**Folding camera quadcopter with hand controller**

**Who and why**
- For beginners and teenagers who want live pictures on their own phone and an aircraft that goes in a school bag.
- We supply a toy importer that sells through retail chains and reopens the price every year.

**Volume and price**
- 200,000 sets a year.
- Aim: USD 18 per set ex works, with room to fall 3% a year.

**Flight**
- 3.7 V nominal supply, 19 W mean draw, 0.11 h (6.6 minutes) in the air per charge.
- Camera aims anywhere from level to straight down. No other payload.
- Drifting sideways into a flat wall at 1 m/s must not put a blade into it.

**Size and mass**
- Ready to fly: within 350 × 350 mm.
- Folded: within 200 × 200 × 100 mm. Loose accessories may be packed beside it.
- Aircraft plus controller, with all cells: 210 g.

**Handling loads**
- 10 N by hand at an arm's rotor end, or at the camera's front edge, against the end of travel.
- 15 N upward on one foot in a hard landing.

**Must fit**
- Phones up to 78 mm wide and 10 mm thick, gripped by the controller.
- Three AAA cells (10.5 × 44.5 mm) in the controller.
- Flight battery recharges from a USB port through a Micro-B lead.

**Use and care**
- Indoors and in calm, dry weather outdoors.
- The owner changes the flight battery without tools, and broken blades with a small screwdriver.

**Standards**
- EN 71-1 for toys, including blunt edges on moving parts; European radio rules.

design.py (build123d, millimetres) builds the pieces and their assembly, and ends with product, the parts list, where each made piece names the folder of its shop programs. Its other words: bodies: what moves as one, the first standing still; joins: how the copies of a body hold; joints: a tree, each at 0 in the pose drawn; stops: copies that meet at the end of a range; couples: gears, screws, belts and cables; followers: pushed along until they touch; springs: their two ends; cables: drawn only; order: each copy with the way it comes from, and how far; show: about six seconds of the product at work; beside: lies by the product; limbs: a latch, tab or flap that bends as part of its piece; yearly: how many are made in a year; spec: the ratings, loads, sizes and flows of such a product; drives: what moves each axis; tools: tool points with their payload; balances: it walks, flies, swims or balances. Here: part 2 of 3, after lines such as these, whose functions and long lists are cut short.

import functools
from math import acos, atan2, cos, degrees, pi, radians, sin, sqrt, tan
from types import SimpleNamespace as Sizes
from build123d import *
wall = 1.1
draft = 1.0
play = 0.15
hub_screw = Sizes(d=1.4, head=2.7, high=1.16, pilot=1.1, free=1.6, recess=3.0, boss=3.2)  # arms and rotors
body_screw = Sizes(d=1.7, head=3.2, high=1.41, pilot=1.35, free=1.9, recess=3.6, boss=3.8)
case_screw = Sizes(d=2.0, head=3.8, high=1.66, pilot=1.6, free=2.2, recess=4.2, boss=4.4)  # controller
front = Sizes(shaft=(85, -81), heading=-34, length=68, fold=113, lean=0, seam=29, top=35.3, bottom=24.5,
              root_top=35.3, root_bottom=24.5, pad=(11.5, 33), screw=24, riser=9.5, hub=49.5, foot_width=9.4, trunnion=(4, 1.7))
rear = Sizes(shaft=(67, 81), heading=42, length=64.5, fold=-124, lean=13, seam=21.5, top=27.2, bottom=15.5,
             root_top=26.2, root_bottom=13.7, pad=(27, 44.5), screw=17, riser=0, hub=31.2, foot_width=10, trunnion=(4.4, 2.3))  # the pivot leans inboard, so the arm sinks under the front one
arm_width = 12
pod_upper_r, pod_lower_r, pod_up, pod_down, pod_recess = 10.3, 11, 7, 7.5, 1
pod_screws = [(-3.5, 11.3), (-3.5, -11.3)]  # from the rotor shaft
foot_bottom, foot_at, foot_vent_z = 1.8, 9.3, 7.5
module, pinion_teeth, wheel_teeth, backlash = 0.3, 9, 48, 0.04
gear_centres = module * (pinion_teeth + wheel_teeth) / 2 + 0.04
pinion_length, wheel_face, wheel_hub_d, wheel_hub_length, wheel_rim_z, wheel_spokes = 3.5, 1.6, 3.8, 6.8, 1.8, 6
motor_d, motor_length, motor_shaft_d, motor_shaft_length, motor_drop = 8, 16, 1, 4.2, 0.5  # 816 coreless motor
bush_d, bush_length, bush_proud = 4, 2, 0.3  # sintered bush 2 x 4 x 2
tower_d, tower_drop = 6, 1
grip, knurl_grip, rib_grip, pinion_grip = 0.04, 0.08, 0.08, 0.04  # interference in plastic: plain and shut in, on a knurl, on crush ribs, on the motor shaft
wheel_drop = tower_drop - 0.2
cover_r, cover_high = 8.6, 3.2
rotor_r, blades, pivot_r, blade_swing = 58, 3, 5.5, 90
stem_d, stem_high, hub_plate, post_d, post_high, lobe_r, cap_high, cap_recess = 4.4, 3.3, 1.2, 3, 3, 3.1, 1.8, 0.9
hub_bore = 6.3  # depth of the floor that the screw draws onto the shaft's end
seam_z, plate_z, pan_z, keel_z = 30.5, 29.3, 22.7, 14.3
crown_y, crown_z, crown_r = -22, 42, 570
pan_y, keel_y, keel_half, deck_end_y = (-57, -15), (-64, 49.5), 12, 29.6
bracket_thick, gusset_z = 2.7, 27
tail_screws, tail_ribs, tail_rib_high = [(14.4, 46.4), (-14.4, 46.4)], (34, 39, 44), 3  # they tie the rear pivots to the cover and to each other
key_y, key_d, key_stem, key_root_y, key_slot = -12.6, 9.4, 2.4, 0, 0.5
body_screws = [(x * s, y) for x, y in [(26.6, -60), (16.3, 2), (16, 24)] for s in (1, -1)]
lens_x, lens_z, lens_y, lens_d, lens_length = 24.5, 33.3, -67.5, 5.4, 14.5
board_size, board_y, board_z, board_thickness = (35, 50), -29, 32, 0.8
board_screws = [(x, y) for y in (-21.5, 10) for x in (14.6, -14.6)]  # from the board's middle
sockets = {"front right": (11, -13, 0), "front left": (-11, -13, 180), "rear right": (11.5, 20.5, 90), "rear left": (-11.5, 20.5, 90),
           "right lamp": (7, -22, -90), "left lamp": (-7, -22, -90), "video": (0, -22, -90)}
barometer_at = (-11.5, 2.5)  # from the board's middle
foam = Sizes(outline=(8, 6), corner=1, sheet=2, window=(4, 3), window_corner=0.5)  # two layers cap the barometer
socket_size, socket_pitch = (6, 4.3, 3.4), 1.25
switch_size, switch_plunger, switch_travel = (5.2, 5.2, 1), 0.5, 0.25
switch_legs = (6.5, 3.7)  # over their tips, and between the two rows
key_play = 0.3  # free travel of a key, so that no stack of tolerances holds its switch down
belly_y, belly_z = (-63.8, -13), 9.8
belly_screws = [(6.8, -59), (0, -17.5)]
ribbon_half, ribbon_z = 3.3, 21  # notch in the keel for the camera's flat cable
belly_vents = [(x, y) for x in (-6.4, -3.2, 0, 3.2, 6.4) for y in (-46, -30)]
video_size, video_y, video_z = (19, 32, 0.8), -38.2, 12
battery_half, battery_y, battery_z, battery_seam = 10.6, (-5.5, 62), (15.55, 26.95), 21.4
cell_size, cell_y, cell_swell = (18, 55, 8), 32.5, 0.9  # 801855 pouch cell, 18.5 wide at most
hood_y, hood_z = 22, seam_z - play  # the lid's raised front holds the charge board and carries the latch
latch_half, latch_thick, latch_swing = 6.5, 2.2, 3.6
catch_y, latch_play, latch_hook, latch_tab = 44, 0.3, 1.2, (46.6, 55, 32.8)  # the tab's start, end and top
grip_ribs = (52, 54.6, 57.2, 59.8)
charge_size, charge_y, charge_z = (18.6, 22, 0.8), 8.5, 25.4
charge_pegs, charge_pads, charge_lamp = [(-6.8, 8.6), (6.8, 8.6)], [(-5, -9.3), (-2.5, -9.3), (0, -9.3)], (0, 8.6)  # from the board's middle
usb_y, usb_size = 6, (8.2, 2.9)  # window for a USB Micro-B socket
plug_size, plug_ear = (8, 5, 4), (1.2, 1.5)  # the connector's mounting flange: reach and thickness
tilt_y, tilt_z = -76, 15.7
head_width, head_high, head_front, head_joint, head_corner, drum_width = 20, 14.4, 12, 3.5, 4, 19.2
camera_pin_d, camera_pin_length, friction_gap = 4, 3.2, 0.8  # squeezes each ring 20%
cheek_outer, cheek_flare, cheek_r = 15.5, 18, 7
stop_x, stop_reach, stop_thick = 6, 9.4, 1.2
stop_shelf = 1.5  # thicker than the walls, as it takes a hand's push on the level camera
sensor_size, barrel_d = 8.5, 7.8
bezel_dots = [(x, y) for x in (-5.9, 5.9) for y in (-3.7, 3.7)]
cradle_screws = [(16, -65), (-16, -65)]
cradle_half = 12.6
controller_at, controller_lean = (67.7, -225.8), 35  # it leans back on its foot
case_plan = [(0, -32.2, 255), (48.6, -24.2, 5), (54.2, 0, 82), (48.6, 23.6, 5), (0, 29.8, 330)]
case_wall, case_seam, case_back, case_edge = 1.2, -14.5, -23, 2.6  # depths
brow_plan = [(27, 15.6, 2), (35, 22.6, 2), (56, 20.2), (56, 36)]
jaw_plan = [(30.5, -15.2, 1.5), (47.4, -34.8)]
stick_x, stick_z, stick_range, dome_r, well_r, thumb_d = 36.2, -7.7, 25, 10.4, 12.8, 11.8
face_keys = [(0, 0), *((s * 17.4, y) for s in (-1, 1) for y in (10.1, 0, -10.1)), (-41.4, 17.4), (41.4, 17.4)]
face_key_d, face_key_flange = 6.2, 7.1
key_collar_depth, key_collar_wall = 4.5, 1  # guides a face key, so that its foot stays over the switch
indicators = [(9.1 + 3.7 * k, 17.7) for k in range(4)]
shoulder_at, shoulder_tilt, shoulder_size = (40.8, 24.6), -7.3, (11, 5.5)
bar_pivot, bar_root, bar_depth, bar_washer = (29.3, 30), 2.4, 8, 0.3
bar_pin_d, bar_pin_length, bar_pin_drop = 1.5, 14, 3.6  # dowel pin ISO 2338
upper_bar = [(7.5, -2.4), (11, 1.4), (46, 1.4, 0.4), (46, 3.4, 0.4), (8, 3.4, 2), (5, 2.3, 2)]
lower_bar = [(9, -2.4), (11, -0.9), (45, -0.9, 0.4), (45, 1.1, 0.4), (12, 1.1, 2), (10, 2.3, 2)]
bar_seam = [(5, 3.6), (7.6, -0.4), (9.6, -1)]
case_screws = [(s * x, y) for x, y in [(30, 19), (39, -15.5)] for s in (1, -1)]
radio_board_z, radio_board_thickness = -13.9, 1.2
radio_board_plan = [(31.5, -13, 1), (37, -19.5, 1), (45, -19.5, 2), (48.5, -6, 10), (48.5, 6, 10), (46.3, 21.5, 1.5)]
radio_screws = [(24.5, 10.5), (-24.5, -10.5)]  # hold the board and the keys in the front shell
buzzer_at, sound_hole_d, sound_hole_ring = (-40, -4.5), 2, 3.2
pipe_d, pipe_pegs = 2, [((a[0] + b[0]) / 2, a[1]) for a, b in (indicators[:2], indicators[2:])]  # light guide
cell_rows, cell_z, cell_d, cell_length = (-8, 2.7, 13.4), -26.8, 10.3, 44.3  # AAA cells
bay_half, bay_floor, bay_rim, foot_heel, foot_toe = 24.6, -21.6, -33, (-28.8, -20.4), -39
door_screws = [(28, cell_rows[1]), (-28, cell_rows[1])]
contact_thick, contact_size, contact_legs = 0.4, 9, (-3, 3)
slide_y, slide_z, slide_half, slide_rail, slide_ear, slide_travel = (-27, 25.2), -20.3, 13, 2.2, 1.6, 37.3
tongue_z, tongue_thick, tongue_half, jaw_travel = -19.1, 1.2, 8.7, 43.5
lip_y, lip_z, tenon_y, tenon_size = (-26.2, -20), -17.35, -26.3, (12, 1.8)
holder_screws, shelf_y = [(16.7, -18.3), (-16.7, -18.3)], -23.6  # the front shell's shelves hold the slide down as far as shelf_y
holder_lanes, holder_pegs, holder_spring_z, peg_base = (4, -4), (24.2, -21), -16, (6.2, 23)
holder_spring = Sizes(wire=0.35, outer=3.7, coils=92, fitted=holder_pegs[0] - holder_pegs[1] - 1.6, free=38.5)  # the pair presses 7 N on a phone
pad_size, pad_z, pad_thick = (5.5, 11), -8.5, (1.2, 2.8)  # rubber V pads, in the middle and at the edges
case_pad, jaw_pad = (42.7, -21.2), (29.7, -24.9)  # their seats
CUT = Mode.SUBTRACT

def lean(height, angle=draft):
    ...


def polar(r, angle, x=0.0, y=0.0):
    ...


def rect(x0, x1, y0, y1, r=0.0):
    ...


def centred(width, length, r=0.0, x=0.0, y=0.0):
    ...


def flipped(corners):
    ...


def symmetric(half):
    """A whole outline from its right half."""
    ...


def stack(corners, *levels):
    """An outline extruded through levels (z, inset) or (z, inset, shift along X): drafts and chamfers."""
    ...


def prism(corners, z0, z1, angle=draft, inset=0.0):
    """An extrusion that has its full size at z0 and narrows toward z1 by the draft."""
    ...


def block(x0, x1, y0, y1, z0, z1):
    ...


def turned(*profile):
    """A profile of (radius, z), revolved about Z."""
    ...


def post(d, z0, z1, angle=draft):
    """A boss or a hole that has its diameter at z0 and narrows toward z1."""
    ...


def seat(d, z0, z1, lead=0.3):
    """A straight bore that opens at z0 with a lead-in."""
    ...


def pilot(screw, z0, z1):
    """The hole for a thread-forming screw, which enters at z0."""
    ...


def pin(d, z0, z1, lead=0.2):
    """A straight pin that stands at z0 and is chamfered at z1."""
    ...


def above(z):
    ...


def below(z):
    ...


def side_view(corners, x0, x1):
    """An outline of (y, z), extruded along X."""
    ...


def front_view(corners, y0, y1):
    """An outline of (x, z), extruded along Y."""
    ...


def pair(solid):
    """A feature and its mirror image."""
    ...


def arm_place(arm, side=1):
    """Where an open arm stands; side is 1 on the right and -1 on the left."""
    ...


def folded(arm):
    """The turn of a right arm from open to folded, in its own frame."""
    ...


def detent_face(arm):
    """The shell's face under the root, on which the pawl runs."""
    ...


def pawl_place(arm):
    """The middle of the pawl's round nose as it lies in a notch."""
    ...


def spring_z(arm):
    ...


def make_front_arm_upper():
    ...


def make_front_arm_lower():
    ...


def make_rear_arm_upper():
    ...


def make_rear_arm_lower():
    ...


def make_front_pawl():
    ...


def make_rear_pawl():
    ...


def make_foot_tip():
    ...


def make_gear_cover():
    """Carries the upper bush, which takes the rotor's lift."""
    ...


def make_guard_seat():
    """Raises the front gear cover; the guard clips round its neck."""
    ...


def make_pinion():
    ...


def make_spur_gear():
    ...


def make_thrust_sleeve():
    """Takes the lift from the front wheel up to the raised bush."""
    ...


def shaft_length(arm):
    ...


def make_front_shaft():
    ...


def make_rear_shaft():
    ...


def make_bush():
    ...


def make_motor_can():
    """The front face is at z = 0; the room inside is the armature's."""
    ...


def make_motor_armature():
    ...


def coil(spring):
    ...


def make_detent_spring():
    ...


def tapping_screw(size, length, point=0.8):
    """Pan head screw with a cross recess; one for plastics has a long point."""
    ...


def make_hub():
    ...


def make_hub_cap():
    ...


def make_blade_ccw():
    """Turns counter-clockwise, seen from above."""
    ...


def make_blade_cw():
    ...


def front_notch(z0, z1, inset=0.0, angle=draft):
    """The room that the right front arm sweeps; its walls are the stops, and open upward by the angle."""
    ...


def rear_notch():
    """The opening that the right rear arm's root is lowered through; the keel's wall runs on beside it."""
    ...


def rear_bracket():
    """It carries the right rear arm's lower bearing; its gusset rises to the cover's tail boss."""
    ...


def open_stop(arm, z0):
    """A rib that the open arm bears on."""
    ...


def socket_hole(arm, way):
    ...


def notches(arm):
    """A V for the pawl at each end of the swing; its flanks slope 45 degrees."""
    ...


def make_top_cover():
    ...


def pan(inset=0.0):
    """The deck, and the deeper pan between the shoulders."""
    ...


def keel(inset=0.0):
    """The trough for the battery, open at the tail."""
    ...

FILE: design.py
def folded_stop():
    """A rib that the folded right rear arm bears on."""
    turn = arm_place(rear) * folded(rear)
    edge = [(turn * Pos(x, lean(z - rear.seam) - arm_width / 2, z)).position for x in (15, 17) for z in (rear.top - 0.8,)]
    y = (edge[0].Y + edge[1].Y) / 2
    x = edge[0].X + (edge[1].X - edge[0].X) * (y + 0.7 - edge[0].Y) / (edge[1].Y - edge[0].Y) - 0.02
    return stack(rect(keel_half - 0.8, x, y - 0.7, y + 0.7), (plate_z + 0.3, -lean(plate_z - edge[0].Z, 0.6)), (keel_z + 1, lean(edge[0].Z - keel_z - 1, 0.6)))


def make_lower_shell():
    floor, pan_floor, lug_top = keel_z + wall, pan_z + wall, front.root_bottom - play
    pivot, rear_face = arm_place(front), arm_place(rear) * detent_face(rear)
    plug_y, plug_z = battery_y[0] - 0.02 - plug_size[1], battery_seam - plug_size[2] / 2
    cheek = drum_width / 2 + friction_gap
    with BuildPart() as shell:
        add([pan(), keel()])
        add(pair(rear_bracket()))
        add([prism(centred(2 * keel_half - 1, wall + 0.2, y=y), keel_z + 0.5, keel_z - tail_rib_high) for y in tail_ribs])
        add([pan(wall).cut(*pair(front_notch(pan_z, seam_z + 1, -wall, -0.6))), keel(wall)], mode=CUT)
        add([*pair(front_notch(pan_floor, seam_z + 1)), *pair(rear_notch())], mode=CUT)
        with Locations(*tail_screws):
            add([post(body_screw.recess, gusset_z - 1.2, 5, -0.6), post(body_screw.free, gusset_z - 1.2, gusset_z, 0)], mode=CUT)
        # Pivot bearings, detent notches and stops
        add([s for z in (pan_z - 0.4, lug_top) for s in pair(pivot * post(arm_width + 0.2, pan_floor, z))])
        add([*pair(open_stop(front, pan_floor - 0.3) & pan()), *pair(open_stop(rear, rear.bottom - 0.8)), *pair(folded_stop())])
        add([*pair(pivot * Pos(0, 0, lug_top) * socket_hole(front, -1)), *pair(rear_face * socket_hole(rear, -1))], mode=CUT)
        add([s for arm in (front, rear) for notch in notches(arm) for s in pair(notch)], mode=CUT)
        # Fins beside the lamps, and slots for the lenses' tabs
        add(pair(side_view([(-78.5, seam_z - 0.5), (-68.8, seam_z - 0.5), (-68.8, seam_z + 6.3), (-78.5, seam_z + 0.3)], 26, 31)
                 & prism([(27.7, -79), (28.8, -79), (29.9, -69), (28.8, -69)], seam_z - 0.5, crown_z, 0.6)))
        add(pair(block(lens_x - 1.25, lens_x + 1.25, lens_y - 1.25, lens_y + 0.05, plate_z, seam_z)), mode=CUT)
        # Lips inside the top cover
        add([prism(rect(-7, 7, -84.35, -83.35), seam_z - 0.3, seam_z + 1.3), *pair(prism([(19.3, -8), (20.45, -8), (20.3, -2), (19.3, -2)], seam_z - 0.3, seam_z + 1.3)),
             *pair(prism([(19, 10), (20.05, 10), (19.6, 18), (18.6, 18)], seam_z - 0.3, seam_z + 1.3))])
        # Bosses for the board, the camera cradle and the belly cover
        with Locations(*[(x, board_y + y) for x, y in board_screws]):
            add(post(body_screw.boss + 0.3, pan_floor - 0.3, board_z))
            add(pilot(body_screw, board_z, board_z - 5.5), mode=CUT)
        with Locations(*cradle_screws):
            add(post(body_screw.boss, seam_z - 0.3, plate_z + 4.6))
            add(pilot(body_screw, plate_z, plate_z + 4.6), mode=CUT)
        with Locations(*belly_screws):
            add(post(body_screw.boss, floor - 0.3, keel_z + 4.6))
            add(pilot(body_screw, keel_z, keel_z + 4.6), mode=CUT)
        with Locations(*body_screws):
            add(post(body_screw.free, plate_z, seam_z, 0), mode=CUT)
        # The window over the video board runs out through the front wall, so the camera's flat cable is laid in from below
        half, y0, y1 = video_size[0] / 2 - 0.5, video_y - video_size[1] / 2, video_y + video_size[1] / 2
        add(prism(symmetric([(ribbon_half, keel_y[0] - 1), (ribbon_half, y0, 1), (half, y0, 2), (half, y1, 2)]), keel_z, ribbon_z), mode=CUT)
        # Fingers that close the cradle's bearings, and the camera's downward stops
        add(pair(prism(rect(cheek + 0.05, cheek + 1.35, tilt_y - camera_pin_d / 2, tilt_y + camera_pin_d / 2), plate_z + 0.3, tilt_z + camera_pin_d / 2 + 0.1, 0.6)))
        add(pair(prism(rect(stop_x - 1.5, stop_x + 1.5, tilt_y - stop_thick / 2 - 2.4, tilt_y - stop_thick / 2 + 0.03), plate_z + 0.3, tilt_z + head_high / 2 + 0.9, 0.6)))
        # Seat of the battery plug
        half = plug_size[0] / 2
        slot_x, slot_y = half + plug_ear[0] + 0.1, plug_y + plug_ear[1] + 0.05
        add(pair(prism([(half + 0.1, battery_y[0] + 0.05), (slot_x + 1.3, battery_y[0] + 0.05), (slot_x + 1.3, plug_y - 1.3), (half - 0.9, plug_y - 1.3), (half - 0.9, plug_y + 0.03),
                        (slot_x, plug_y + 0.03), (slot_x, slot_y), (half + 0.1, slot_y)],
                       floor - 0.3, plug_z + plug_size[2], 0.6)))
        add(prism(rect(-half - 0.5, half + 0.5, plug_y + 1.8, plug_y + 3), floor - 0.3, plug_z))
    return shell.part


def make_belly_cover():
    """A vented tray that carries the video board."""
    plan, floor = rect(0.3 - keel_half, keel_half - 0.3, *belly_y, 2), belly_z + wall
    with BuildPart() as belly:
        add(stack(plan, (keel_z, 0), (belly_z + 1, 0.3), (belly_z, 1.1)))
        add(stack(plan, (keel_z, wall), (floor + 0.6, wall + 0.3), (floor, wall + 0.8)), mode=CUT)
        with Locations(*belly_screws):
            add(post(body_screw.recess + 2 * wall, floor - 0.3, keel_z))
            add(post(body_screw.recess + 0.1, belly_z, keel_z - wall), mode=CUT)
            add(post(body_screw.free, belly_z, keel_z, 0), mode=CUT)
        with Locations(*belly_vents):
            add(prism(centred(1.4, 13, 0.65), belly_z, floor, 0), mode=CUT)
        with Locations(*[(x, video_y + y) for x, y in video_holes()]):
            add([post(2.8, floor - 0.3, video_z), pin(1.5, video_z, video_z + 1.4)])
    return belly.part


def video_holes():
    return [(s * (video_size[0] / 2 - 1.6), t * (video_size[1] / 2 - 1.6)) for s in (1, -1) for t in (1, -1)]


def make_video_board():
    with BuildPart() as board:
        add(prism(centred(*video_size[:2], 1), 0, video_size[2], 0))
        with Locations(*video_holes()):
            Hole(0.8)
        add([block(-6, 6, -4, 9, video_size[2], 2.6), block(-4, 4, -13.5, -10.5, video_size[2], 2), block(-3.4, 3.4, -9, -5.5, video_size[2], 3.2)])
    return board.part


def make_lamp_lens():
    """Along its own Z, which points ahead; the tab at its back hooks into the deck."""
    r = lens_d / 2
    with BuildPart() as lens:
        add(post(lens_d, 0, lens_length, 0.6))
        fillet(lens.edges().sort_by(Axis.Z)[-1], 1.5)
        add(prism(rect(-1.2, 1.2, plate_z - lens_z, 0.5 - r), 0, 1.2))
        add(turned((0, 0), (1.7, 0), (1.53, 0.3), (1.53, 2.6), (1.3, lens_length - 1.8), (0.7, lens_length - 1.2), (0, lens_length - 1.2)), mode=CUT)
    return lens.part


def make_lamp():
    with BuildPart() as led:
        add(turned((0, 0), (1.9, 0), (1.9, 1), (1.5, 1), (1.5, 3.66), (0, 3.66)))
        with Locations((0, 0, 3.66)):
            Sphere(1.5)
        add(pair(block(1, 1.5, -0.25, 0.25, -4, 0)))
    return led.part


def make_flight_board():
    with BuildPart() as board:
        with BuildSketch():
            RectangleRounded(*board_size, 2)
            with Locations(*board_screws):
                Circle(1, mode=CUT)
        extrude(amount=board_thickness)
    return board.part


def make_barometer_foam(window=False):
    """A layer of the open-cell cap that keeps draught and light off the barometer; the lower one's window keeps foam and glue off the port."""
    with BuildPart() as layer:
        with BuildSketch():
            RectangleRounded(*foam.outline, foam.corner)
            if window:
                RectangleRounded(*foam.window, foam.window_corner, mode=CUT)
        extrude(amount=foam.sheet)
    return layer.part


def socket(poles):
    """A keyed socket with its plug in it; the leads leave along +X."""
    length, width, high = socket_size[0], socket_size[1] + (poles - 2) * socket_pitch, socket_size[2]
    with BuildPart() as housing:
        add(block(-length / 2, length / 2 - 1.4, -width / 2, width / 2, 0, high))
        add([block(0, length / 2, 0.5 - width / 2, width / 2 - 0.5, 0.4, high - 0.5), block(0, length / 2, -0.5, 0.5, 1, high)])
    return housing.part


def make_lead_socket():
    return socket(2)


def make_video_socket():
    return socket(4)


def switch_case(size):
    with BuildPart() as case:
        add(prism(centred(*size[:2], 0.5), 0, size[2], 0))
        add(post(2.06, size[2], size[2] - 0.5 - switch_travel, 0), mode=CUT)
    return case.part


def make_switch():
    body = switch_case(switch_size)
    with BuildPart() as switch:
        add(body)
        with GridLocations(0, switch_legs[1], 1, 2):
            add(block(-switch_legs[0] / 2, switch_legs[0] / 2, -0.25, 0.25, 0, 0.15))
    return switch.part


def make_switch_plunger():
    """Its origin is the top of the switch's case."""
    with BuildPart() as plunger:
        add(pin(2, -0.5, switch_plunger, 0.1))
    return plunger.part


# ---- Battery
def battery_plan(end=battery_y[1]):
    return rect(-battery_half, battery_half, battery_y[0], end, 1.2)


def battery_features(z):
    """The ribs that the fingers pull by, and the window for the socket, on the half whose face is at z."""
    way = 1 if z > battery_seam else -1
    ribs = [rib for y in grip_ribs for rib in pair(prism(rect(battery_half - 0.5, battery_half + 0.6, y - 0.7, y + 0.7, 0.4), battery_seam, z - way * 1.2))]
    return ribs, block(-plug_size[0] / 2 - 0.03, plug_size[0] / 2 + 0.03, battery_y[0] - 1, battery_y[0] + wall + 0.2, battery_seam, battery_seam + way * plug_size[2] / 2)


def usb_notch(top, inset=0.0):
    return prism(rect(battery_half - 3, battery_half + 2, usb_y - usb_size[0] / 2 + inset, usb_y + usb_size[0] / 2 - inset), top, battery_seam, -0.6)


def make_battery_tray():
    z, inner = battery_z[0], battery_half - wall
    ribs, window = battery_features(z)
    with BuildPart() as tray:
        add([stack(battery_plan(), (battery_seam, 0), (z + 0.4, 0.07), (z, 0.4)), *ribs])
        add([prism(rect(-7, 7, y - 0.7, y + 0.7, 0.4), z + 0.2, z - 0.5, 10) for y in grip_ribs[:3]])
        add([prism(battery_plan(), battery_seam, z + wall, 0.7, wall), window], mode=CUT)
        add(prism(centred(plug_size[0] + 2, 1.25, y=battery_y[0] + 5.15), z + 0.5, battery_seam - 1.2))  # backs the socket
        # Corner ribs locate the lid, and a tongue closes the lid's notch under the USB socket
        for s in (1, -1):
            for y0, y1 in ((-2.4, -1), (battery_y[1] - wall - 0.85, battery_y[1] - wall + 0.3)):
                add(prism(rect(s * (inner - 1.35), s * (inner + 0.3), y0, y1), z + 0.5, battery_seam, 0.6))
            add(stack(rect(s * (inner - 1.22), s * (inner - 0.04), -2.3, -1.1), (battery_seam - 1, 0), (battery_seam + 0.8, 0.02), (battery_seam + 1.2, 0.2)))
        add(prism(rect(inner, battery_half, usb_y - usb_size[0] / 2, usb_y + usb_size[0] / 2), battery_seam, charge_z + charge_size[2] - 0.1, 0.6))
    return tray.part


def roof_z(y):
    """The lid's roof falls toward the tail, so that the slide under the latch draws out."""
    return battery_z[1] - (y - hood_y) * tan(radians(0.6))


def latch_room(end):
    """The room under the latch, as far back as end; the closed roof below it shields the cell and stops the latch."""
    y0, (start, _, top) = hood_y - 0.2, latch_tab
    under = lambda y, z: (y, z + lean(y - y0, 0.6))
    side = [(y0, roof_z(y0), 0.5), (end, roof_z(end)), under(end, top - latch_thick), under(start + 3.3, top - latch_thick), under(start + 0.85, hood_z - latch_thick), (y0, hood_z - latch_thick, 0.5)]
    return side_view(side, -latch_half - 0.6, latch_half + 0.6)


def battery_lid_blank():
    """The lid, solid under its latch."""
    (start, end, top), hook_y, ceiling = latch_tab, catch_y - latch_play, battery_z[0] + wall + cell_size[2] + cell_swell
    ribs, window = battery_features(roof_z(battery_y[1]))
    top_line = [(hood_y - 1, hood_z), (start, hood_z), (start + top - hood_z, top), (end, top), (end, battery_seam + 1), (hood_y - 1, battery_seam + 1)]
    with BuildPart() as lid:
        add(prism(battery_plan(), battery_seam, hood_z, 0.7) & side_view([(-9, battery_seam), (70, battery_seam), (70, roof_z(70)), (-9, roof_z(-9))], -20, 20))
        add([prism(battery_plan(hood_y + 0.1), battery_seam, hood_z, 0.7), *ribs])
        add(prism(rect(-latch_half, latch_half, hood_y - 1, end - 0.2, 1.5), top, ceiling, -0.6) & side_view(top_line, -20, 20))
        add(side_view([(hook_y - 3, hood_z), (hook_y, hood_z), (hook_y - 0.02, hood_z + latch_hook), (hook_y - 0.5, hood_z + latch_hook)], -4, 4))
        add([prism(centred(10, 1, 0.3, y=y), top, top + 0.4, 10) for y in (end - 1.4, end - 3.2, end - 5)])
        add([prism(battery_plan(), battery_seam, ceiling, 0.7, wall), prism(battery_plan(hood_y - 1), battery_seam, hood_z - wall, 0.7, wall)], mode=CUT)
        add([window, usb_notch(charge_z + charge_size[2] + usb_size[1]), Pos(charge_lamp[0], charge_y + charge_lamp[1]) * post(1.5, hood_z - 2, hood_z, 0)], mode=CUT)
        with Locations(*[(x, charge_y + y) for x, y in charge_pegs]):
            add([post(2.6, hood_z - 0.5, charge_z + charge_size[2]), pin(1.4, charge_z + charge_size[2], charge_z)])
    return lid.part


def make_battery_lid():
    blank = battery_lid_blank()
    with BuildPart() as lid:
        add(blank)
        add(latch_room(battery_y[1] + 1), mode=CUT)
    return lid.part


def make_charge_board():
    with BuildPart() as board:
        with BuildSketch():
            RectangleRounded(*charge_size[:2], 1)
            with Locations(*charge_pegs):
                Circle(0.75, mode=CUT)
        extrude(amount=charge_size[2])
    return board.part


def make_cell():
    with BuildPart() as cell:
        Box(*cell_size, align=(Align.CENTER, Align.CENTER, Align.MIN))
        fillet(cell.edges().filter_by(Axis.Y), 1.5)
        add(block(-7.5, 7.5, -cell_size[1] / 2 - 2.5, -cell_size[1] / 2, 2, 6.5))
    return cell.part


def plug_blades(grow=0.0):
    return pair(block(1.7 - grow, 2.3 + grow, 0, 3.5 + 4 * grow, -1 - grow, 1 + grow))


def plug_flange(y):
    half = plug_size[0] / 2 + plug_ear[0]
    return block(-half, half, y, y + plug_ear[1], -plug_size[2] / 2, plug_size[2] / 2)


def make_battery_plug():
    with BuildPart() as plug:
        add([block(-plug_size[0] / 2, plug_size[0] / 2, -plug_size[1], 0, -plug_size[2] / 2, plug_size[2] / 2), plug_flange(-plug_size[1]), *plug_blades()])
    return plug.part


def make_battery_socket():
    with BuildPart() as socket:
        add([block(-plug_size[0] / 2, plug_size[0] / 2, 0, 4.5, -plug_size[2] / 2, plug_size[2] / 2), plug_flange(wall + 0.05)])
        add(plug_blades(0.02), mode=CUT)
    return socket.part


# ---- Camera: the head's pieces look along their own Z, with Y up
def make_camera_front():
    plan, face = centred(head_width, head_high, head_corner), head_front - 0.8
    with BuildPart() as case:
        add(stack(plan, (head_joint, 0), (head_front - 0.4, 0.1), (head_front, 0.45)))
        add(stack(plan, (head_front, 1.4), (face, 1.8)), mode=CUT)
        add(post(10.6, face, head_front - 0.1, 15))
        add(stack(plan, (head_joint, wall), (face - 1.6, wall + 0.1), (face - 1.1, wall + 0.3)), mode=CUT)
        add(prism(centred(sensor_size + 2.3, sensor_size + 2.3, 0.5), face - 0.5, face - 4))
        add(prism(centred(sensor_size + 0.06, sensor_size + 0.06), face - 5, face - 2, 0), mode=CUT)
        add(turned((0, face - 3), (barrel_d / 2 + 0.03, face - 3), (barrel_d / 2 + 0.03, face - 0.3), (4.7, head_front), (0, head_front)), mode=CUT)
        with Locations(*[(x * 1.1, y) for x, y in bezel_dots]):
            add(post(1, face - 2, head_front, 0), mode=CUT)
        for s in (1, -1):  # ribs that stand into the rear case
            add(prism(rect(s * 7, s * (head_width / 2 - 0.6), -0.7, 0.7), face - 0.5, head_joint, 0.6))
            add(stack(rect(s * 7.15, s * (drum_width / 2 - wall - 0.1), -0.55, 0.55), (head_joint + 1, 0), (head_joint - 1, 0.02), (head_joint - 1.4, 0.2)))
    return case.part


def drum(inset=0.0):
    r = head_high / 2 - inset
    plan = centred(drum_width, head_high + 0.5, head_corner - 0.4)
    if inset:
        return prism(plan, head_joint, -r - 1, 0.7, inset + 0.05) & side_view([(-r + 0.04, head_joint), (-r + 0.16, -r + 0.1, r - 0.2), (r - 0.16, -r + 0.1, r - 0.2), (r - 0.04, head_joint)], -12, 12)
    sides = stack(plan, (head_joint, 0.04), (0, 0), (-r - 1, 0.1))
    return sides & side_view([(-r + 0.04, head_joint), (-r, 0), (-r + 0.1, -r, r - 0.3), (r - 0.1, -r, r - 0.3), (r, 0), (r - 0.04, head_joint)], -12, 12)


def flex_slot():
    return prism(centred(6.4, 1.3, 0.5, y=3.9), -head_high, 0, 0)


def make_camera_rear():
    with BuildPart() as case:
        add(drum())
        add(pair(Plane.YZ * pin(camera_pin_d, drum_width / 2 - 0.5, drum_width / 2 + camera_pin_length, 0.4)))
        add(pair(prism(centred(3, stop_thick + 0.04, x=stop_x), 0.5 - head_high / 2, -stop_reach, 0.6)))  # stops
        add([drum(wall), flex_slot()], mode=CUT)
    return case.part


def make_camera_module():
    face = head_front - 0.8
    with BuildPart() as camera:
        add(prism(centred(sensor_size, sensor_size), face - 5, face - 2, 0))
        add(turned((0, face - 2), (barrel_d / 2, face - 2), (barrel_d / 2, face - 0.1), (3, face - 0.1), (2, face - 0.8), (0, face - 0.8)))
        add(Pos(0, 0, face - 3.2) * Solid.make_sphere(3) & above(face - 1))
    return camera.part


def cheek(inset=0.0):
    """The right cheek, about the tilt axis."""
    top, r, inner = plate_z - tilt_z, cheek_r - inset, drum_width / 2 + friction_gap
    side = side_view([(-r - 0.25, top), (-r + 0.1, -r, r - 0.15), (r - 0.1, -r, r - 0.15), (r + 0.25, top)], 0, 25)
    return side & front_view([(inner - lean(top, 0.6) + inset, top), (inner + lean(8, 0.6) + inset, -8), (cheek_outer - inset - 0.15, -8), (cheek_outer - inset, 4), (cheek_flare - inset, top)], -10, 10)


def bearing_slot():
    r, top = camera_pin_d / 2 + 0.06, plate_z - tilt_z
    return side_view([(-r - 0.25, top), (-r + 0.02, -r, r - 0.04), (r - 0.02, -r, r - 0.04), (r + 0.25, top)], drum_width / 2, cheek_outer - 2)


def bridge_room():
    """Above the shelf that stops the camera at level."""
    return prism(rect(-drum_width / 2 - 1, drum_width / 2 + 1, head_high / 2 + 0.45, 14), -stop_thick / 2 - 0.02, plate_z - tilt_z, -0.6)


def make_camera_cradle():
    top, back = plate_z - tilt_z, keel_y[0] - tilt_y - 0.2
    with BuildPart() as cradle:
        add(pair(cheek()))
        add(prism(rect(-cradle_half + 0.4, cradle_half - 0.4, cheek_r - 0.8, back), top, -stop_thick / 2 - stop_shelf, 0.6).cut(prism(rect(-drum_width / 2 - 1.05, drum_width / 2 + 1.05, 0, head_high / 2 + 0.5), -4, top, 0.6)))
        add(bridge_room(), mode=CUT)
        x, y = cradle_screws[0][0], cradle_screws[0][1] - tilt_y
        add(pair(prism([(cradle_half - 1, cheek_r - 0.3), (cheek_flare, cheek_r - 0.3), (x + 2.4, y + 2.4, 2), (cradle_half + 0.4, y + 2.4, 0.5), (cradle_half + 0.4, back), (cradle_half - 1, back)], top, top - wall)))
        add([*pair(cheek(1)), *pair(bearing_slot()), *pair(Pos(x, y) * post(body_screw.free, top, top - wall, 0))], mode=CUT)
    return cradle.part


def make_friction_ring():
    with BuildPart() as ring:
        Torus(camera_pin_d / 2 + 0.5, 0.5)
    return ring.part


# ---- Controller
def case_half(z, inset=0.0):
    """Half of the case, from its seam to its rounded face at z; with an inset, its room."""
    way = 1 if z > case_seam else -1
    half = prism(symmetric(case_plan), case_seam, z - way * inset, inset=inset)
    return half.fillet(case_edge - inset, half.faces().sort_by(Axis.Z)[-1 if way > 0 else 0].edges())


def brow(inset=0.0):
    """What is taken off the face where the upper panel slopes away."""
    return prism(symmetric(brow_plan), -8, 2, -3, -inset).cut(Pos(0, brow_plan[0][1], -0.35 - inset) * Rot(-6, 0, 0) * below(0))


def jaw_recess(z0, z1, inset=0.0, angle=0.6):
    """The phone holder's place; the size holds at z0 and narrows toward z1."""
    return prism(symmetric(jaw_plan), z0, z1, angle, inset)


def shoulder_place(side):
    return Location((side * shoulder_at[0], shoulder_at[1], case_seam), (0, 0, side * shoulder_tilt))


def plinth_y():
    return bar_pivot[1] - bar_root - 0.02


def corner_room(z0, z1, inset=0.0, angle=0.6):
    """What is taken off the case's lower corners, behind the face, for a phone's upper edge."""
    return stack(rect(-70, 70, -50, case_pad[1]), *((z, inset + (z - pad_z) * tan(radians(angle))) for z in (z0, z1)))


def face_lines():
    """Seams that cross the case's upper corners."""
    return pair(prism([(31, 22.8), (31.4, 22.8), (33.4, 30), (33, 30)], -6, 1, -3).cut(case_half(0, 0.2).cut(brow(0.2))))

def make_controller_front():
    w, board_top = case_wall, radio_board_z + radio_board_thickness
    with BuildPart() as shell:
        add(case_half(0))
        add([brow(), jaw_recess(1, case_seam - 1, -0.2), *face_lines()], mode=CUT)
        # The plinth that stops the antenna bars, and the lugs that take their pins
        x, y = bar_pivot
        lug_z, pin_end = case_seam + bar_depth + bar_washer, case_seam - bar_pin_drop + bar_pin_length + 0.1
        face = [(23, case_seam), (plinth_y(), case_seam), (plinth_y() + 0.09, lug_z), (plinth_y() + 0.06, lug_z + 1.7), (23, lug_z + 1.7)]
        add(prism(rect(-x - 4.5, x + 4.5, 24, y), case_seam, lug_z + 1.7, 0.6) & side_view(face, -2 * x, 2 * x))
        add(pair(prism(rect(x - 3, x + bar_root, 24.5, y + 2.3, 0.4), lug_z, pin_end + wall)))
        add([*pair(Pos(x, y) * seat(bar_pin_d + 0.05, lug_z, pin_end)), *pair(Pos(x, y) * post(1, lug_z, 0, 0))], mode=CUT)
        corner_wall = corner_room(case_seam, 0, -w, -0.6).cut(corner_room(case_seam, 0))
        add([case_half(0, w).cut(brow(w), jaw_recess(1, case_seam - 1, -0.2 - w), corner_wall), corner_room(case_seam, -case_edge)], mode=CUT)
        with Locations((stick_x, 0), (-stick_x, 0)):
            add(post(2 * well_r - 2, -w, 0, 0), mode=CUT)
            add(turned((well_r, -w), (well_r, 0), (well_r - 0.8, 0.8), (well_r - 1.5, 0.8), (9, -1.2), (9, -1.7), (9.8, -2.5), (well_r - 1.2, -w)))
        inner = case_half(0, w / 2).cut(brow(w / 2))
        # A collar behind each key's hole
        bore = face_key_d / 2 + play
        mouth = bore + lean(key_collar_depth - 0.5, 0.6)
        root = mouth + key_collar_wall + lean(key_collar_depth - w, 0.6)
        collar = turned((0, -key_collar_depth), (mouth + key_collar_wall, -key_collar_depth), (root, -w - 0.3), (root + 0.4, -w + 0.1), (0, -w + 0.1))
        add([Pos(*at) * collar & inner for at in face_keys])
        with Locations(*face_keys):
            add(turned((0, -key_collar_depth), (mouth, -key_collar_depth), (bore, -0.5), (bore + 0.5, 0), (0, 0)), mode=CUT)
        with Locations(*indicators):
            add(post(1.2, -3, 0, 0), mode=CUT)
        # Ribs that keep the holder's springs on their pegs, and the springs' way through the wall
        add([prism(rect(x - 0.6, x + 0.6, holder_pegs[0] - 1.4, 26.6), case_seam + 0.05, 0, -0.6) & inner for x in holder_lanes])
        add(prism(rect(-peg_base[0], peg_base[0], -17, -12), case_seam, radio_board_z), mode=CUT)
        for places, screw in ((case_screws, case_screw), (radio_screws, body_screw)):
            add([Pos(*at) * post(screw.boss - 0.2, board_top, 0, -draft) & inner for at in places])
            add([Pos(*at) * pilot(screw, board_top, board_top + 7) for at in places], mode=CUT)
        # Shelves over the slide's rails, each with a gusset and a screw boss
        (x, y), wall_y, rail = holder_screws[0], jaw_plan[0][1] + 0.5, slide_half - slide_rail / 2
        add(pair(prism([(rail - 1.7, wall_y), (rail - 1.7, shelf_y, 0.5), (rail + 2, shelf_y, 1), (x + 2.3, y - 2, 1), (x + 2.3, wall_y)], case_seam, case_seam + 1.4)))
        add(pair(prism(rect(rail - 0.7, rail + 0.7, shelf_y, wall_y), case_seam, 0, 0.6) & side_view([(wall_y, case_seam), (shelf_y + 1.3, case_seam), (shelf_y + 1.3, case_seam + 1.4), (wall_y, -w - 0.4)], 0, 30)))
        add([*pair(Pos(x, y) * post(body_screw.boss + 0.1, case_seam, case_seam + 6.4)), *pair(prism(rect(x - 0.6, x + 0.6, y, wall_y), case_seam, case_seam + 6))])
        add(pair(Pos(x, y) * pilot(body_screw, case_seam, case_seam + 5.3)), mode=CUT)
    return shell.part


def bay_plan(grow=0.0):
    return rect(-bay_half - grow, bay_half + grow, cell_rows[0] - cell_d / 2 - 0.3 - grow, cell_rows[-1] + cell_d / 2 + 0.3 + grow, grow)


def floor_plane(inset=0.0):
    """All that lies under the floor as the controller stands."""
    return Pos(0, *foot_heel) * Rot(controller_lean - 90, 0, 0) * below(inset)


def controller_foot(inset=0.0):
    """The sloping foot under the battery bay."""
    plan = rect(-20, 20, -27.8, bay_plan()[0][1] - 0.5, 1.5)
    return prism(plan, case_back + 3, bay_rim + 0.8 if inset else foot_toe, inset=inset).cut(floor_plane(inset))


def bay():
    return prism(bay_plan(), bay_floor, bay_rim - 1, -0.6)


def shoulder_windows():
    half = shoulder_size[0] / 2 + 0.25
    plan = symmetric([(half, 1.5), (half, -case_wall - 0.1), (half + 1.1, -case_wall - 1.2), (half + 1.1, -3.2)])
    return [shoulder_place(side) * prism(plan, 0, -shoulder_size[1] - 0.2, 0.6) for side in (1, -1)]


def phone_room(z, grow=0.0, angle=0.6):
    """The place of the jaw and of a phone's upper edge, from the seam down to z."""
    (x0, y0, r), (x1, y1) = jaw_plan
    y = case_pad[1] - 0.2
    plan = symmetric([(x0, y0, r), (x0 + (x1 - x0) * (y - y0) / (y1 - y0), y), (70, y), (70, -50)])
    return prism(plan, case_seam + 1, z, angle, -0.2 - grow)


def holder_ways():
    """The rear shell is cut down for the jaw and the phone, and its wall is notched for the slide."""
    deck = bay_floor + case_wall
    return [phone_room(deck + 1), prism(rect(-slide_half - 0.25, slide_half + 0.25, -33, jaw_plan[0][1] + 2), case_seam + 1, deck)]


def contact_places():
    """The plates stand against the bay's end walls, with their Z toward the cells."""
    at = lambda side, y: Location(Plane((side * bay_half, y, cell_z), x_dir=(0, -side, 0), z_dir=(-side, 0, 0)))
    a, b, c = cell_rows
    return Sizes(plus=at(-1, c), minus=at(1, a), links=[at(1, (b + c) / 2), at(-1, (a + b) / 2)])


def make_controller_rear():
    w, deck = case_wall, bay_floor + case_wall
    with BuildPart() as shell:
        add(case_half(case_back).cut(floor_plane()))
        add(controller_foot().cut(prism(bay_plan(case_wall + 0.2), bay_rim, foot_toe - 1, -draft)))
        add(case_half(case_back, w).cut(floor_plane(w), phone_room(case_back, w, -0.6).cut(phone_room(case_back))), mode=CUT)
        add(controller_foot(w), mode=CUT)
        # Battery bay
        add([prism(bay_plan(w + 0.2), case_back + 1, bay_rim, 0.6), prism(bay_plan(w + 0.2), case_back + 1, deck)])
        with Locations(*door_screws):
            add(post(case_screw.boss + 0.6, case_back + 0.5, bay_rim))
            add(pilot(case_screw, bay_rim, bay_rim + 7), mode=CUT)
        add(bay(), mode=CUT)
        for y in ((cell_rows[0] + cell_rows[1]) / 2, (cell_rows[1] + cell_rows[2]) / 2):
            add(prism(rect(-12, 12, y - 0.5, y + 0.5), bay_floor + 0.3, bay_floor - 2.4))
        # The two end contacts hang from the board and come down through windows, so no lead ties the shells together
        for place, reach in ((contact_places().plus, 1.6), (contact_places().minus, 2 * bay_half - cell_length)):
            x, y = place.position.X, place.position.Y
            window = rect(x, x - reach * x / bay_half, y - contact_size / 2 - 0.15, y + contact_size / 2 + 0.15)
            add(stack(window, (bay_floor - 0.1, 0), (deck - 0.4, -0.02), (deck + 0.1, -0.35)), mode=CUT)
        # Ways of the phone holder, which also prop the board
        add([*holder_ways(), *shoulder_windows()], mode=CUT)
        x, y = holder_screws[0]
        pier = rect(slide_half + 0.3, x + 2.9, y - 2.9, slide_y[1] - slide_ear - slide_travel, 0.3)  # takes a holder screw, and stops the slide
        add(pair(prism(pier, case_seam, case_back + w / 2, -0.6)))
        add([s & controller_foot(w / 2) for s in pair(prism(pier, case_seam, foot_toe, -0.6))])
        add(pair(prism(rect(slide_half + 1.7, slide_half + 2.9, -11, 16), deck - 0.3, radio_board_z, 0.6)))
        for x in holder_lanes:
            add(prism(rect(x - 1.7, x + 1.7, peg_base[1] + 0.02, 26.4), case_back + 0.6, tongue_z + tongue_thick, 0.6) & case_half(case_back, w / 2))
            add(Pos(x, holder_pegs[0]) * post(1.7, tongue_z + tongue_thick, case_seam, 0.6))
        with Locations(*holder_screws):
            add([post(body_screw.recess, case_seam - 1.4, foot_toe - 1, -0.6), post(body_screw.free, case_seam - 1.4, case_seam, 0)], mode=CUT)
        with Locations(*case_screws):
            add(post(case_screw.recess + 2.2, case_back + 0.5, radio_board_z))
            add(post(case_screw.recess + 0.25, case_back, radio_board_z - 1.4), mode=CUT)
            add(post(case_screw.free, case_back, radio_board_z, 0), mode=CUT)
        with Locations(buzzer_at, *(polar(sound_hole_ring, angle, *buzzer_at) for angle in range(0, 360, 60))):
            add(post(sound_hole_d, case_back, case_back + w, 0), mode=CUT)
        # Lugs of the antenna bars
        x, y = bar_pivot
        add(pair(prism([(x - 2.2, 25.2), (x + 2.2, 25), (x + 2.2, y + 2.2, 2.15), (x - 2.2, y + 2.2, 2.15)], case_seam, case_seam - bar_pin_drop - w)))
        add(pair(Pos(x, y) * seat(bar_pin_d + 0.05, case_seam, case_seam - bar_pin_drop)), mode=CUT)
    return shell.part


def make_battery_door():
    x, (_, y0, _), (_, y1, _) = door_screws[0][0], *bay_plan(case_wall)[1:3]
    middle, half = door_screws[0][1], bay_half + case_wall
    plan = symmetric([(half, y0, 1), (half, middle - 4.5, 1), (x + 2.6, middle - 2.6, 2), (x + 2.6, middle + 2.6, 2), (half, middle + 4.5, 1), (half, y1, 1)])
    with BuildPart() as door:
        add(stack(plan, (bay_rim, 0), (bay_rim - 0.7, 0.02), (bay_rim - wall, 0.4)))
        with GridLocations(26, 0, 2, 1):
            add(prism(rect(-0.5, 0.5, bay_plan()[0][1] + 0.05, bay_plan()[2][1] - 0.05), bay_rim, cell_z - cell_d / 2 - 0.35))  # leaves 10.7 for the thickest cell, 10.5
        with Locations(*door_screws):
            add(post(case_screw.free, bay_rim, bay_rim - wall, 0), mode=CUT)
    return door.part


def make_aaa_cell():
    r = cell_d / 2
    with BuildPart() as cell:
        add(turned((0, 0), (r - 0.4, 0), (r, 0.5), (r, 42.6), (r - 0.4, 43.1), (1.85, 43.1), (1.85, cell_length), (0, cell_length)))
    return cell.part


def contact(pluses, minuses, legs):
    """A plate with a raised pip for each plus pole and a conical spring for each minus pole; one with legs is soldered into the board."""
    spring, top = 2 * bay_half - cell_length - 1, (radio_board_z if legs else bay_floor) - cell_z
    xs = pluses + minuses
    with BuildPart() as plate:
        add(block(min(xs) - contact_size / 2, max(xs) + contact_size / 2, -contact_size / 2, top, 0, contact_thick))
        if legs:
            add([block(x - 0.45, x + 0.45, top, top + radio_board_thickness + 0.8, 0, contact_thick) for x in contact_legs])
        for x in pluses:
            add(Pos(x, 0) * post(4, contact_thick, 1, 40))
        for x in minuses:
            add(Pos(x, 0) * turned((3, contact_thick), (3.5, contact_thick), (2, spring), (1.5, spring)))
    return plate.part


def make_plus_contact():
    return contact([0], [], True)


def make_minus_contact():
    return contact([], [0], True)


def make_link_contact():
    pitch = cell_rows[1] - cell_rows[0]
    return contact([pitch / 2], [-pitch / 2], False)


def make_link_contact_return():
    pitch = cell_rows[1] - cell_rows[0]
    return contact([-pitch / 2], [pitch / 2], False)


def contact_holes(place):
    return [tuple((place * Pos(x, 0, contact_thick / 2)).position)[:2] for x in contact_legs]


def make_radio_board():
    with BuildPart() as board:
        add(prism(symmetric(radio_board_plan), 0, radio_board_thickness, 0))
        with Locations(*case_screws):
            Hole(case_screw.free / 2)
        with Locations(*radio_screws):
            Hole(1)
        with Locations(*pipe_pegs, *contact_holes(contact_places().plus), *contact_holes(contact_places().minus)):
            Hole(0.6)
    return board.part


def make_light_guide():
    """Four clear pipes lead the indicators' light up into the face's holes."""
    board_top, (x0, y), (x1, _) = radio_board_z + radio_board_thickness, indicators[0], indicators[-1]
    z = board_top + 1
    face = -0.35 - lean(y - brow_plan[0][1], 6)
    shoulder = face - case_wall - 0.25
    with BuildPart() as guide:
        add(prism(rect(x0, x1, y - 0.85, y + 0.85), z, z + 1.2))
        with Locations(*indicators):
            add([post(pipe_d, z, shoulder), pin(1.1, shoulder, face - 0.15)])
        with Locations(*pipe_pegs):
            add([post(1.6, z, board_top), pin(1.1, board_top, radio_board_z)])
    return guide.part


def make_stick_unit():
    """Two potentiometers on a sprung gimbal; its origin is the gimbal's centre."""
    base = radio_board_z + radio_board_thickness - stick_z
    with BuildPart() as unit:
        add(prism(centred(11, 11, 1), base, 2, 0))
        add([block(5.5, 7.4, -4, 4, base, 2), block(-4, 4, 5.5, 7.4, base, 2)])
        Sphere(3.04, mode=CUT)
        add(post(5.2, 1.4, 2.2, -30), mode=CUT)
    return unit.part


def make_stick_lever():
    with BuildPart() as lever:
        Sphere(3)
        add(pin(2.4, 0, dome_r - 1))
    return lever.part


def make_stick_dome():
    with BuildPart() as dome:
        Sphere(dome_r)
        Sphere(dome_r - 1, mode=CUT)
        add(below(dome_r * cos(radians(76))), mode=CUT)
        add([post(4.6, dome_r - 0.6, 5.6), post(4.4, dome_r - 0.6, 14), pin(2.8, 14, 16.2)])
        add(seat(2.4 - grip, 5.6, dome_r - 1), mode=CUT)
        add(post(2, dome_r - 1, 13), mode=CUT)
    return dome.part


def make_thumb_cap():
    r = thumb_d / 2
    with BuildPart() as cap:
        add(turned((0, 0), (2.4, 0), (2.45, 2.1), (r - 1.15, 2.1), (r - 1.1, 0.5), (r, 0.5), (r - 0.05, 2.7), (r - 0.5, 3.2), (3.5, 3.7), (3.2, 3.45), (0, 3.25)))
        add(seat(2.86, 0, 2.25), mode=CUT)
    return cap.part


def make_face_key():
    r, w = face_key_d / 2, key_collar_depth + key_play
    foot = radio_board_z + radio_board_thickness + switch_size[2] + switch_plunger
    with BuildPart() as key:
        add(turned((0, 1.1), (r - 1.4, 1), (r - 0.4, 0.75), (r - 0.03, 0.4), (r + 0.03, -w), (face_key_flange / 2, -w), (face_key_flange / 2, -w - wall), (r - 0.9, -w - wall), (r - 1, -0.1), (1.05, -0.1), (0.9, foot), (0, foot)))
    return key.part


def make_shoulder_key():
    """Pressed along its own -Z; its Y points to the controller's back."""
    (length, depth), foot = shoulder_size, -case_wall - key_play - wall
    ears = symmetric([(length / 2 + 0.9, foot), (length / 2 + 0.89, foot + 0.35), (length / 2 - 0.2, foot + 1.45)])
    with BuildPart() as key:
        add(stack(centred(length, depth, 0.8), (foot, 0), (1.2, 0.05), (1.8, 0.6)))
        add(front_view(ears, 1 - depth / 2, depth / 2 - 1))
        add(prism(centred(length - 2.2, depth - 2.2, 0.3), foot, 0.7), mode=CUT)
        add(prism(centred(1.6, depth - 1), 1, foot, 0.6))
    return key.part


def make_side_switch():
    return switch_case((4.6, 3, 3))


def antenna_bar(corners, side):
    """About its pivot; side is 1 for the bar whose pivot is on the left."""
    plan = [(-bar_root, -bar_root, bar_root - 0.05), *corners, (-bar_root, 2.3, 0.3)]
    with BuildPart() as bar:
        add(stack(plan if side > 0 else flipped(plan), (0, 0), (bar_depth - 0.25, 0.08), (bar_depth, 0.3)))
        add(prism(rect(side * 2.4, side * 7, -1.3, 1.2, 0.4), 0, bar_depth - 1.2), mode=CUT)
        add(post(bar_pin_d + 0.28, 0, bar_depth, 0.6), mode=CUT)
        seam = [(side * x, y) for x, y in bar_seam]
        add(prism(seam + [(x + side * 0.35, y) for x, y in reversed(seam)], bar_depth - 0.2, bar_depth + 0.1, 0), mode=CUT)
    return bar.part


def make_left_bar():
    return antenna_bar(upper_bar, 1)


def make_right_bar():
    return antenna_bar(lower_bar, -1)


def make_wave_washer():
    with BuildPart() as washer:
        add(post(3.6, 0, bar_washer, 0))
        Hole(bar_pin_d / 2 + 0.05)
    return washer.part


def make_bar_pin():
    with BuildPart() as dowel:
        Cylinder(bar_pin_d / 2, bar_pin_length, align=(Align.CENTER, Align.CENTER, Align.MIN))
        chamfer(dowel.edges().filter_by(GeomType.CIRCLE), 0.15)
    return dowel.part


def jaw_body(inset=0.0):
    body = prism(symmetric(case_plan), tongue_z, -inset, inset=inset - lean(case_seam - tongue_z))
    return body.fillet(case_edge - inset, body.faces().sort_by(Axis.Z)[-1].edges())


def tenon_plan(grow=0.0):
    return centred(tenon_size[0] + 2 * grow, tenon_size[1] + 2 * grow, y=tenon_y)


def make_phone_jaw():
    """The lower panel: a phone stands on two pads behind its face, and the springs draw it against the pads under the case's lower corners."""
    top, (x, y) = tongue_z + tongue_thick, jaw_pad
    inner = jaw_body(case_wall / 2)
    with BuildPart() as jaw:
        add(jaw_body() & jaw_recess(tongue_z, 1, 0.05))
        add(jaw_body(case_wall), mode=CUT)
        # Socket for the tongue, and the pads' seats
        add(prism(tenon_plan(wall + 0.05), top, 0, -0.6) & inner)
        add(prism(tenon_plan(0.05), top, top + 12, 0.6), mode=CUT)
        add([s & inner for s in pair(stack(centred(pad_size[0] + 0.6, 6, x=x, y=y - 3), (case_seam, lean(case_seam - pad_z, 0.6)), (0, -lean(pad_z, 0.6))))])
    return jaw.part


def make_phone_pad():
    """A V along X, on its glued face."""
    (width, length), (middle, edge) = pad_size, pad_thick
    with BuildPart() as pad:
        add(prism(centred(width, length, 0.5), 0, edge, 2) & side_view([(-length / 2, 0), (length / 2, 0), (length / 2, edge), (0, middle, 4), (-length / 2, edge)], -width, width))
    return pad.part


def peg_notch(z):
    """Both stages close against the bases of the springs' pegs."""
    return prism(rect(-peg_base[0], peg_base[0], peg_base[1], slide_y[1] + 1), z, case_seam, -0.6)


def make_jaw_tongue():
    """A ribbed bar that runs under the slide's lips until its heels meet them."""
    top, half, end = tongue_z + tongue_thick, slide_half - slide_rail - 0.15, slide_y[1]
    socket_end, rib_top = tenon_y + tenon_size[1] / 2 + wall + 0.1, case_seam - 0.2
    with BuildPart() as tongue:
        add(prism(rect(-half, half, tenon_y - tenon_size[1] / 2 - 0.1, end, 0.3), tongue_z, top))
        add(peg_notch(tongue_z), mode=CUT)
        add(prism(tenon_plan(), top, top + 6, 0.6))
        add(prism(rect(-0.65, 0.65, socket_end, peg_base[1] - 0.2), top, rib_top))
        add(pair(prism(rect(tongue_half - 1.3, tongue_half, slide_y[0] + 0.2, end - 0.1), top, rib_top)))
        add(pair(prism(rect(tongue_half - 0.5, half - 0.05, slide_y[0] + 0.3, end - 0.3), top, lip_z - 0.1)))
        add(pair(prism(rect(tongue_half - 0.5, half - 0.1, lip_y[1] + jaw_travel, end - 0.4), lip_z - 0.1, rib_top - 0.2, 0)))
        # The springs' hooks, each with a window under its lip
        with Locations(*[(x, holder_pegs[1]) for x in holder_lanes]):
            add(prism(rect(-1, 1, -1.8, 0.8, 0.3), top, rib_top, 0))
            add(prism(rect(-1.3, 1.3, -2.1, -0.8), tongue_z, rib_top - 1, 0.6), mode=CUT)
    return tongue.part


def slide_windows():
    return pair(block(tongue_half + 0.15, slide_half - slide_rail + 0.1, *lip_y, slide_z, lip_z))


def make_holder_slide():
    """Two rails on a floor, with lips at their mouth and ears at their end; windows under the lips keep the mould straight."""
    (y0, y1), inner = slide_y, slide_half - slide_rail
    with BuildPart() as slide:
        add(prism(rect(-slide_half, slide_half, y0, y1), slide_z, slide_z + wall, 0.6))
        add(pair(prism([(slide_half, y0), (slide_half, y1 - slide_ear), (slide_half + 1.5, y1 - slide_ear), (slide_half + 1.5, y1), (inner, y1), (inner, y0)], slide_z, case_seam - 0.1, 0.6)))
        add(pair(block(tongue_half + 0.3, slide_half - 0.6, lip_y[0] + 0.05, lip_y[1] - 0.05, lip_z, lip_z + 2.3)))
        add([*slide_windows(), peg_notch(slide_z)], mode=CUT)
    return slide.part


def make_holder_spring():
    return coil(holder_spring)


# ---- Places
# Hand 1 turns counter-clockwise; hub and swings are the angles at which the rotor has come to rest.
corners = [Sizes(name="front right", arm=front, side=1, hand=-1, hub=-72, swings=(-46, -16, 46)),
           Sizes(name="front left", arm=front, side=-1, hand=1, hub=27, swings=(-52, 0, 52)),
           Sizes(name="rear right", arm=rear, side=1, hand=1, hub=29, swings=(-24, -19, 42)),
           Sizes(name="rear left", arm=rear, side=-1, hand=-1, hub=41, swings=(20, 15, -36))]
for c in corners:
    c.place = arm_place(c.arm, c.side)
    c.pod = c.place * Pos(c.arm.length, 0, c.arm.seam)
    c.motor = c.pod * Pos(-gear_centres, 0, -motor_drop)
    c.cover = c.pod * Pos(0, 0, pod_up - pod_recess + c.arm.riser)
    c.rotor = Location((c.side * c.arm.shaft[0], c.arm.shaft[1], c.arm.hub), (0, 0, c.hub))
    c.shaft = c.rotor * Pos(0, 0, hub_bore - shaft_length(c.arm))
    c.cap = c.rotor * Pos(0, 0, stem_high + hub_plate + post_high)
    c.pivots = [Rot(0, 0, 360 * k / blades) * Pos(pivot_r, 0) for k in range(blades)]
    c.blades = [c.rotor * p * Pos(0, 0, stem_high + hub_plate + post_high / 2 - 0.1) * Rot(0, 0, swing) for p, swing in zip(c.pivots, c.swings)]
fronts, rears = corners[:2], corners[2:]
upside_down, looking_ahead = Rot(180, 0, 0), Rot(90, 0, 0)
tilt_axis = Pos(0, tilt_y, tilt_z)
lens_places = [Pos(side * lens_x, lens_y, lens_z) * looking_ahead for side in (1, -1)]
board_top = Pos(0, board_y, board_z + board_thickness)
socket_places = {name: board_top * Location((x, y, 0), (0, 0, heading)) for name, (x, y, heading) in sockets.items()}
power_switch = board_top * Pos(0, key_y - board_y)
battery_front, charge_place = Pos(0, battery_y[0], battery_seam), Pos(0, charge_y, charge_z)
controller = Pos(*controller_at) * Rot(90 - controller_lean, 0, 0)
controller = Pos(0, 0, -(controller * Pos(0, *foot_heel)).position.Z) * controller
radio_top = controller * Pos(0, 0, radio_board_z + radio_board_thickness)
stick_places = [controller * Pos(side * stick_x, 0, stick_z) for side in (-1, 1)]
shoulder_places = [controller * shoulder_place(side) * Pos(0, 0, -0.1 - shoulder_size[1] / 2) * Rot(-90, 0, 0) for side in (-1, 1)]
shoulder_plungers = [p * Pos(0, -0.1 - shoulder_size[1] / 2 + (case_seam - radio_board_z) + 1.5, -case_wall - key_play - wall - switch_plunger) for p in shoulder_places]
bar_places = [controller * Pos(side * bar_pivot[0], bar_pivot[1], case_seam) for side in (-1, 1)]
pad_places = [controller * Pos(side * x, y, pad_z) * Rot(way * 90 + 0.6, 0, 0) for (x, y), way in ((case_pad, 1), (jaw_pad, -1)) for side in (1, -1)]  # on their drafted seats
cell_places = [controller * Pos(side * (bay_half - 1 - cell_length), y, cell_z) * Rot(0, side * 90, 0) for side, y in zip((-1, 1, -1), cell_rows)]


if __name__ == "__main__":
    arm_screw, board_screw = tapping_screw(hub_screw, 4), tapping_screw(body_screw, 5)
    bush, can, armature, pinion, spur_gear, gear_cover = make_bush(), make_motor_can(), make_motor_armature(), make_pinion(), make_spur_gear(), make_gear_cover()
    front_upper, front_lower, rear_upper, rear_lower = make_front_arm_upper(), make_front_arm_lower(), make_rear_arm_upper(), make_rear_arm_lower()
    hub, hub_cap, blade_cw, blade_ccw = make_hub(), make_hub_cap(), make_blade_cw(), make_blade_ccw()
    switch, plunger, face_key, contacts = make_switch(), make_switch_plunger(), make_face_key(), contact_places()
    assembly = Compound(children=[
        Location() * make_lower_shell(),  # Lower shell-1
        Location() * make_top_cover(),  # Top cover-1
        Location() * make_belly_cover(),  # Belly cover-1
        *[Pos(x, y, plate_z) * upside_down * tapping_screw(body_screw, 6) for x, y in body_screws],  # Body screw
        *[Pos(x, y, keel_z - wall) * upside_down * board_screw for x, y in belly_screws],  # Belly screw
        *[Pos(x, y, gusset_z - 1.2) * upside_down * board_screw for x, y in tail_screws],  # Tail screw
        *[place * make_lamp_lens() for place in lens_places],  # Lamp lens
        *[place * Pos(0, 0, -1) * make_lamp() for place in lens_places],  # Lamp
        Pos(0, board_y, board_z) * make_flight_board(),  # Flight board-1
        *[board_top * Pos(*at) * board_screw for at in board_screws],  # Board screw
        *[place * make_lead_socket() for name, place in socket_places.items() if name != "video"],  # Lead socket
        socket_places["video"] * make_video_socket(),  # Video socket-1
        board_top * Pos(*barometer_at) * make_barometer_foam(window=True),  # Barometer collar-1
        board_top * Pos(*barometer_at, foam.sheet) * make_barometer_foam(),  # Barometer foam-1
        power_switch * switch,  # Power switch-1
        power_switch * Pos(0, 0, switch_size[2]) * plunger,  # Power switch plunger-1
        Pos(0, video_y, video_z) * make_video_board(),  # Video board-1
        battery_front * Pos(0, -0.02) * make_battery_plug(),  # Battery plug-1
        Location() * make_battery_tray(),  # Battery tray-1
        Location() * make_battery_lid(),  # Battery lid-1
        Pos(0, cell_y, battery_z[0] + wall) * make_cell(),  # Cell-1
        battery_front * make_battery_socket(),  # Battery socket-1
        charge_place * make_charge_board(),  # Charge board-1
        tilt_axis * make_camera_cradle(),  # Camera cradle-1
        *[Pos(x, y, plate_z - wall) * upside_down * board_screw for x, y in cradle_screws],  # Cradle screw
        tilt_axis * looking_ahead * make_camera_front(),  # Camera front-1
        tilt_axis * looking_ahead * make_camera_rear(),  # Camera rear-1
        tilt_axis * looking_ahead * make_camera_module(),  # Camera module-1
        *[tilt_axis * Pos(side * (drum_width + friction_gap) / 2, 0) * Rot(0, 90, 0) * make_friction_ring() for side in (1, -1)],  # Friction ring
        *[c.place * front_lower for c in fronts],  # Front arm lower
        *[c.place * front_upper for c in fronts],  # Front arm upper
        *[c.place * rear_lower for c in rears],  # Rear arm lower
        *[c.place * rear_upper for c in rears],  # Rear arm upper
        *[c.place * Pos(front.screw, 0, front.seam + wall) * arm_screw for c in fronts],  # Arm screw
        *[c.place * Pos(rear.screw, 0, rear.seam - wall) * upside_down * arm_screw for c in rears],  # Arm screw
        *[c.pod * Pos(*at, wall) * tapping_screw(hub_screw, 6) for c in corners for at in pod_screws],  # Pod screw
        *[c.place * Pos(c.arm.length - foot_at, 0) * make_foot_tip() for c in corners],  # Foot tip
        *[c.place * Pos(pawl_place(front)) * make_front_pawl() for c in fronts],  # Front pawl
        *[c.place * Pos(pawl_place(rear)) * make_rear_pawl() for c in rears],  # Rear pawl
        *[c.place * Pos(pawl_place(c.arm).X, 0, spring_z(c.arm)) * make_detent_spring() for c in corners],  # Detent spring
        *[c.motor * can for c in corners if c.hand > 0],  # Clockwise motor
        *[c.motor * armature for c in corners if c.hand > 0],  # Clockwise armature
        *[c.motor * can for c in corners if c.hand < 0],  # Anticlockwise motor
        *[c.motor * armature for c in corners if c.hand < 0],  # Anticlockwise armature
        *[c.motor * Pos(0, 0, motor_drop) * Rot(0, 0, 180 / pinion_teeth) * pinion for c in corners],  # Pinion
        *[c.pod * Pos(0, 0, -wheel_drop) * spur_gear for c in corners],  # Spur gear
        *[c.shaft * make_front_shaft() for c in fronts],  # Front shaft
        *[c.shaft * make_rear_shaft() for c in rears],  # Rear shaft
        *[c.pod * Pos(0, 0, wheel_hub_length - wheel_drop) * make_thrust_sleeve() for c in fronts],  # Thrust sleeve
        *[c.pod * Pos(0, 0, -tower_drop - bush_length) * bush for c in corners],  # Lower bush
        *[c.cover * Pos(0, 0, cover_high - 1 - bush_length) * bush for c in corners],  # Upper bush
        *[c.pod * Pos(0, 0, pod_up - pod_recess) * make_guard_seat() for c in fronts],  # Guard seat
        *[c.cover * gear_cover for c in corners],  # Gear cover
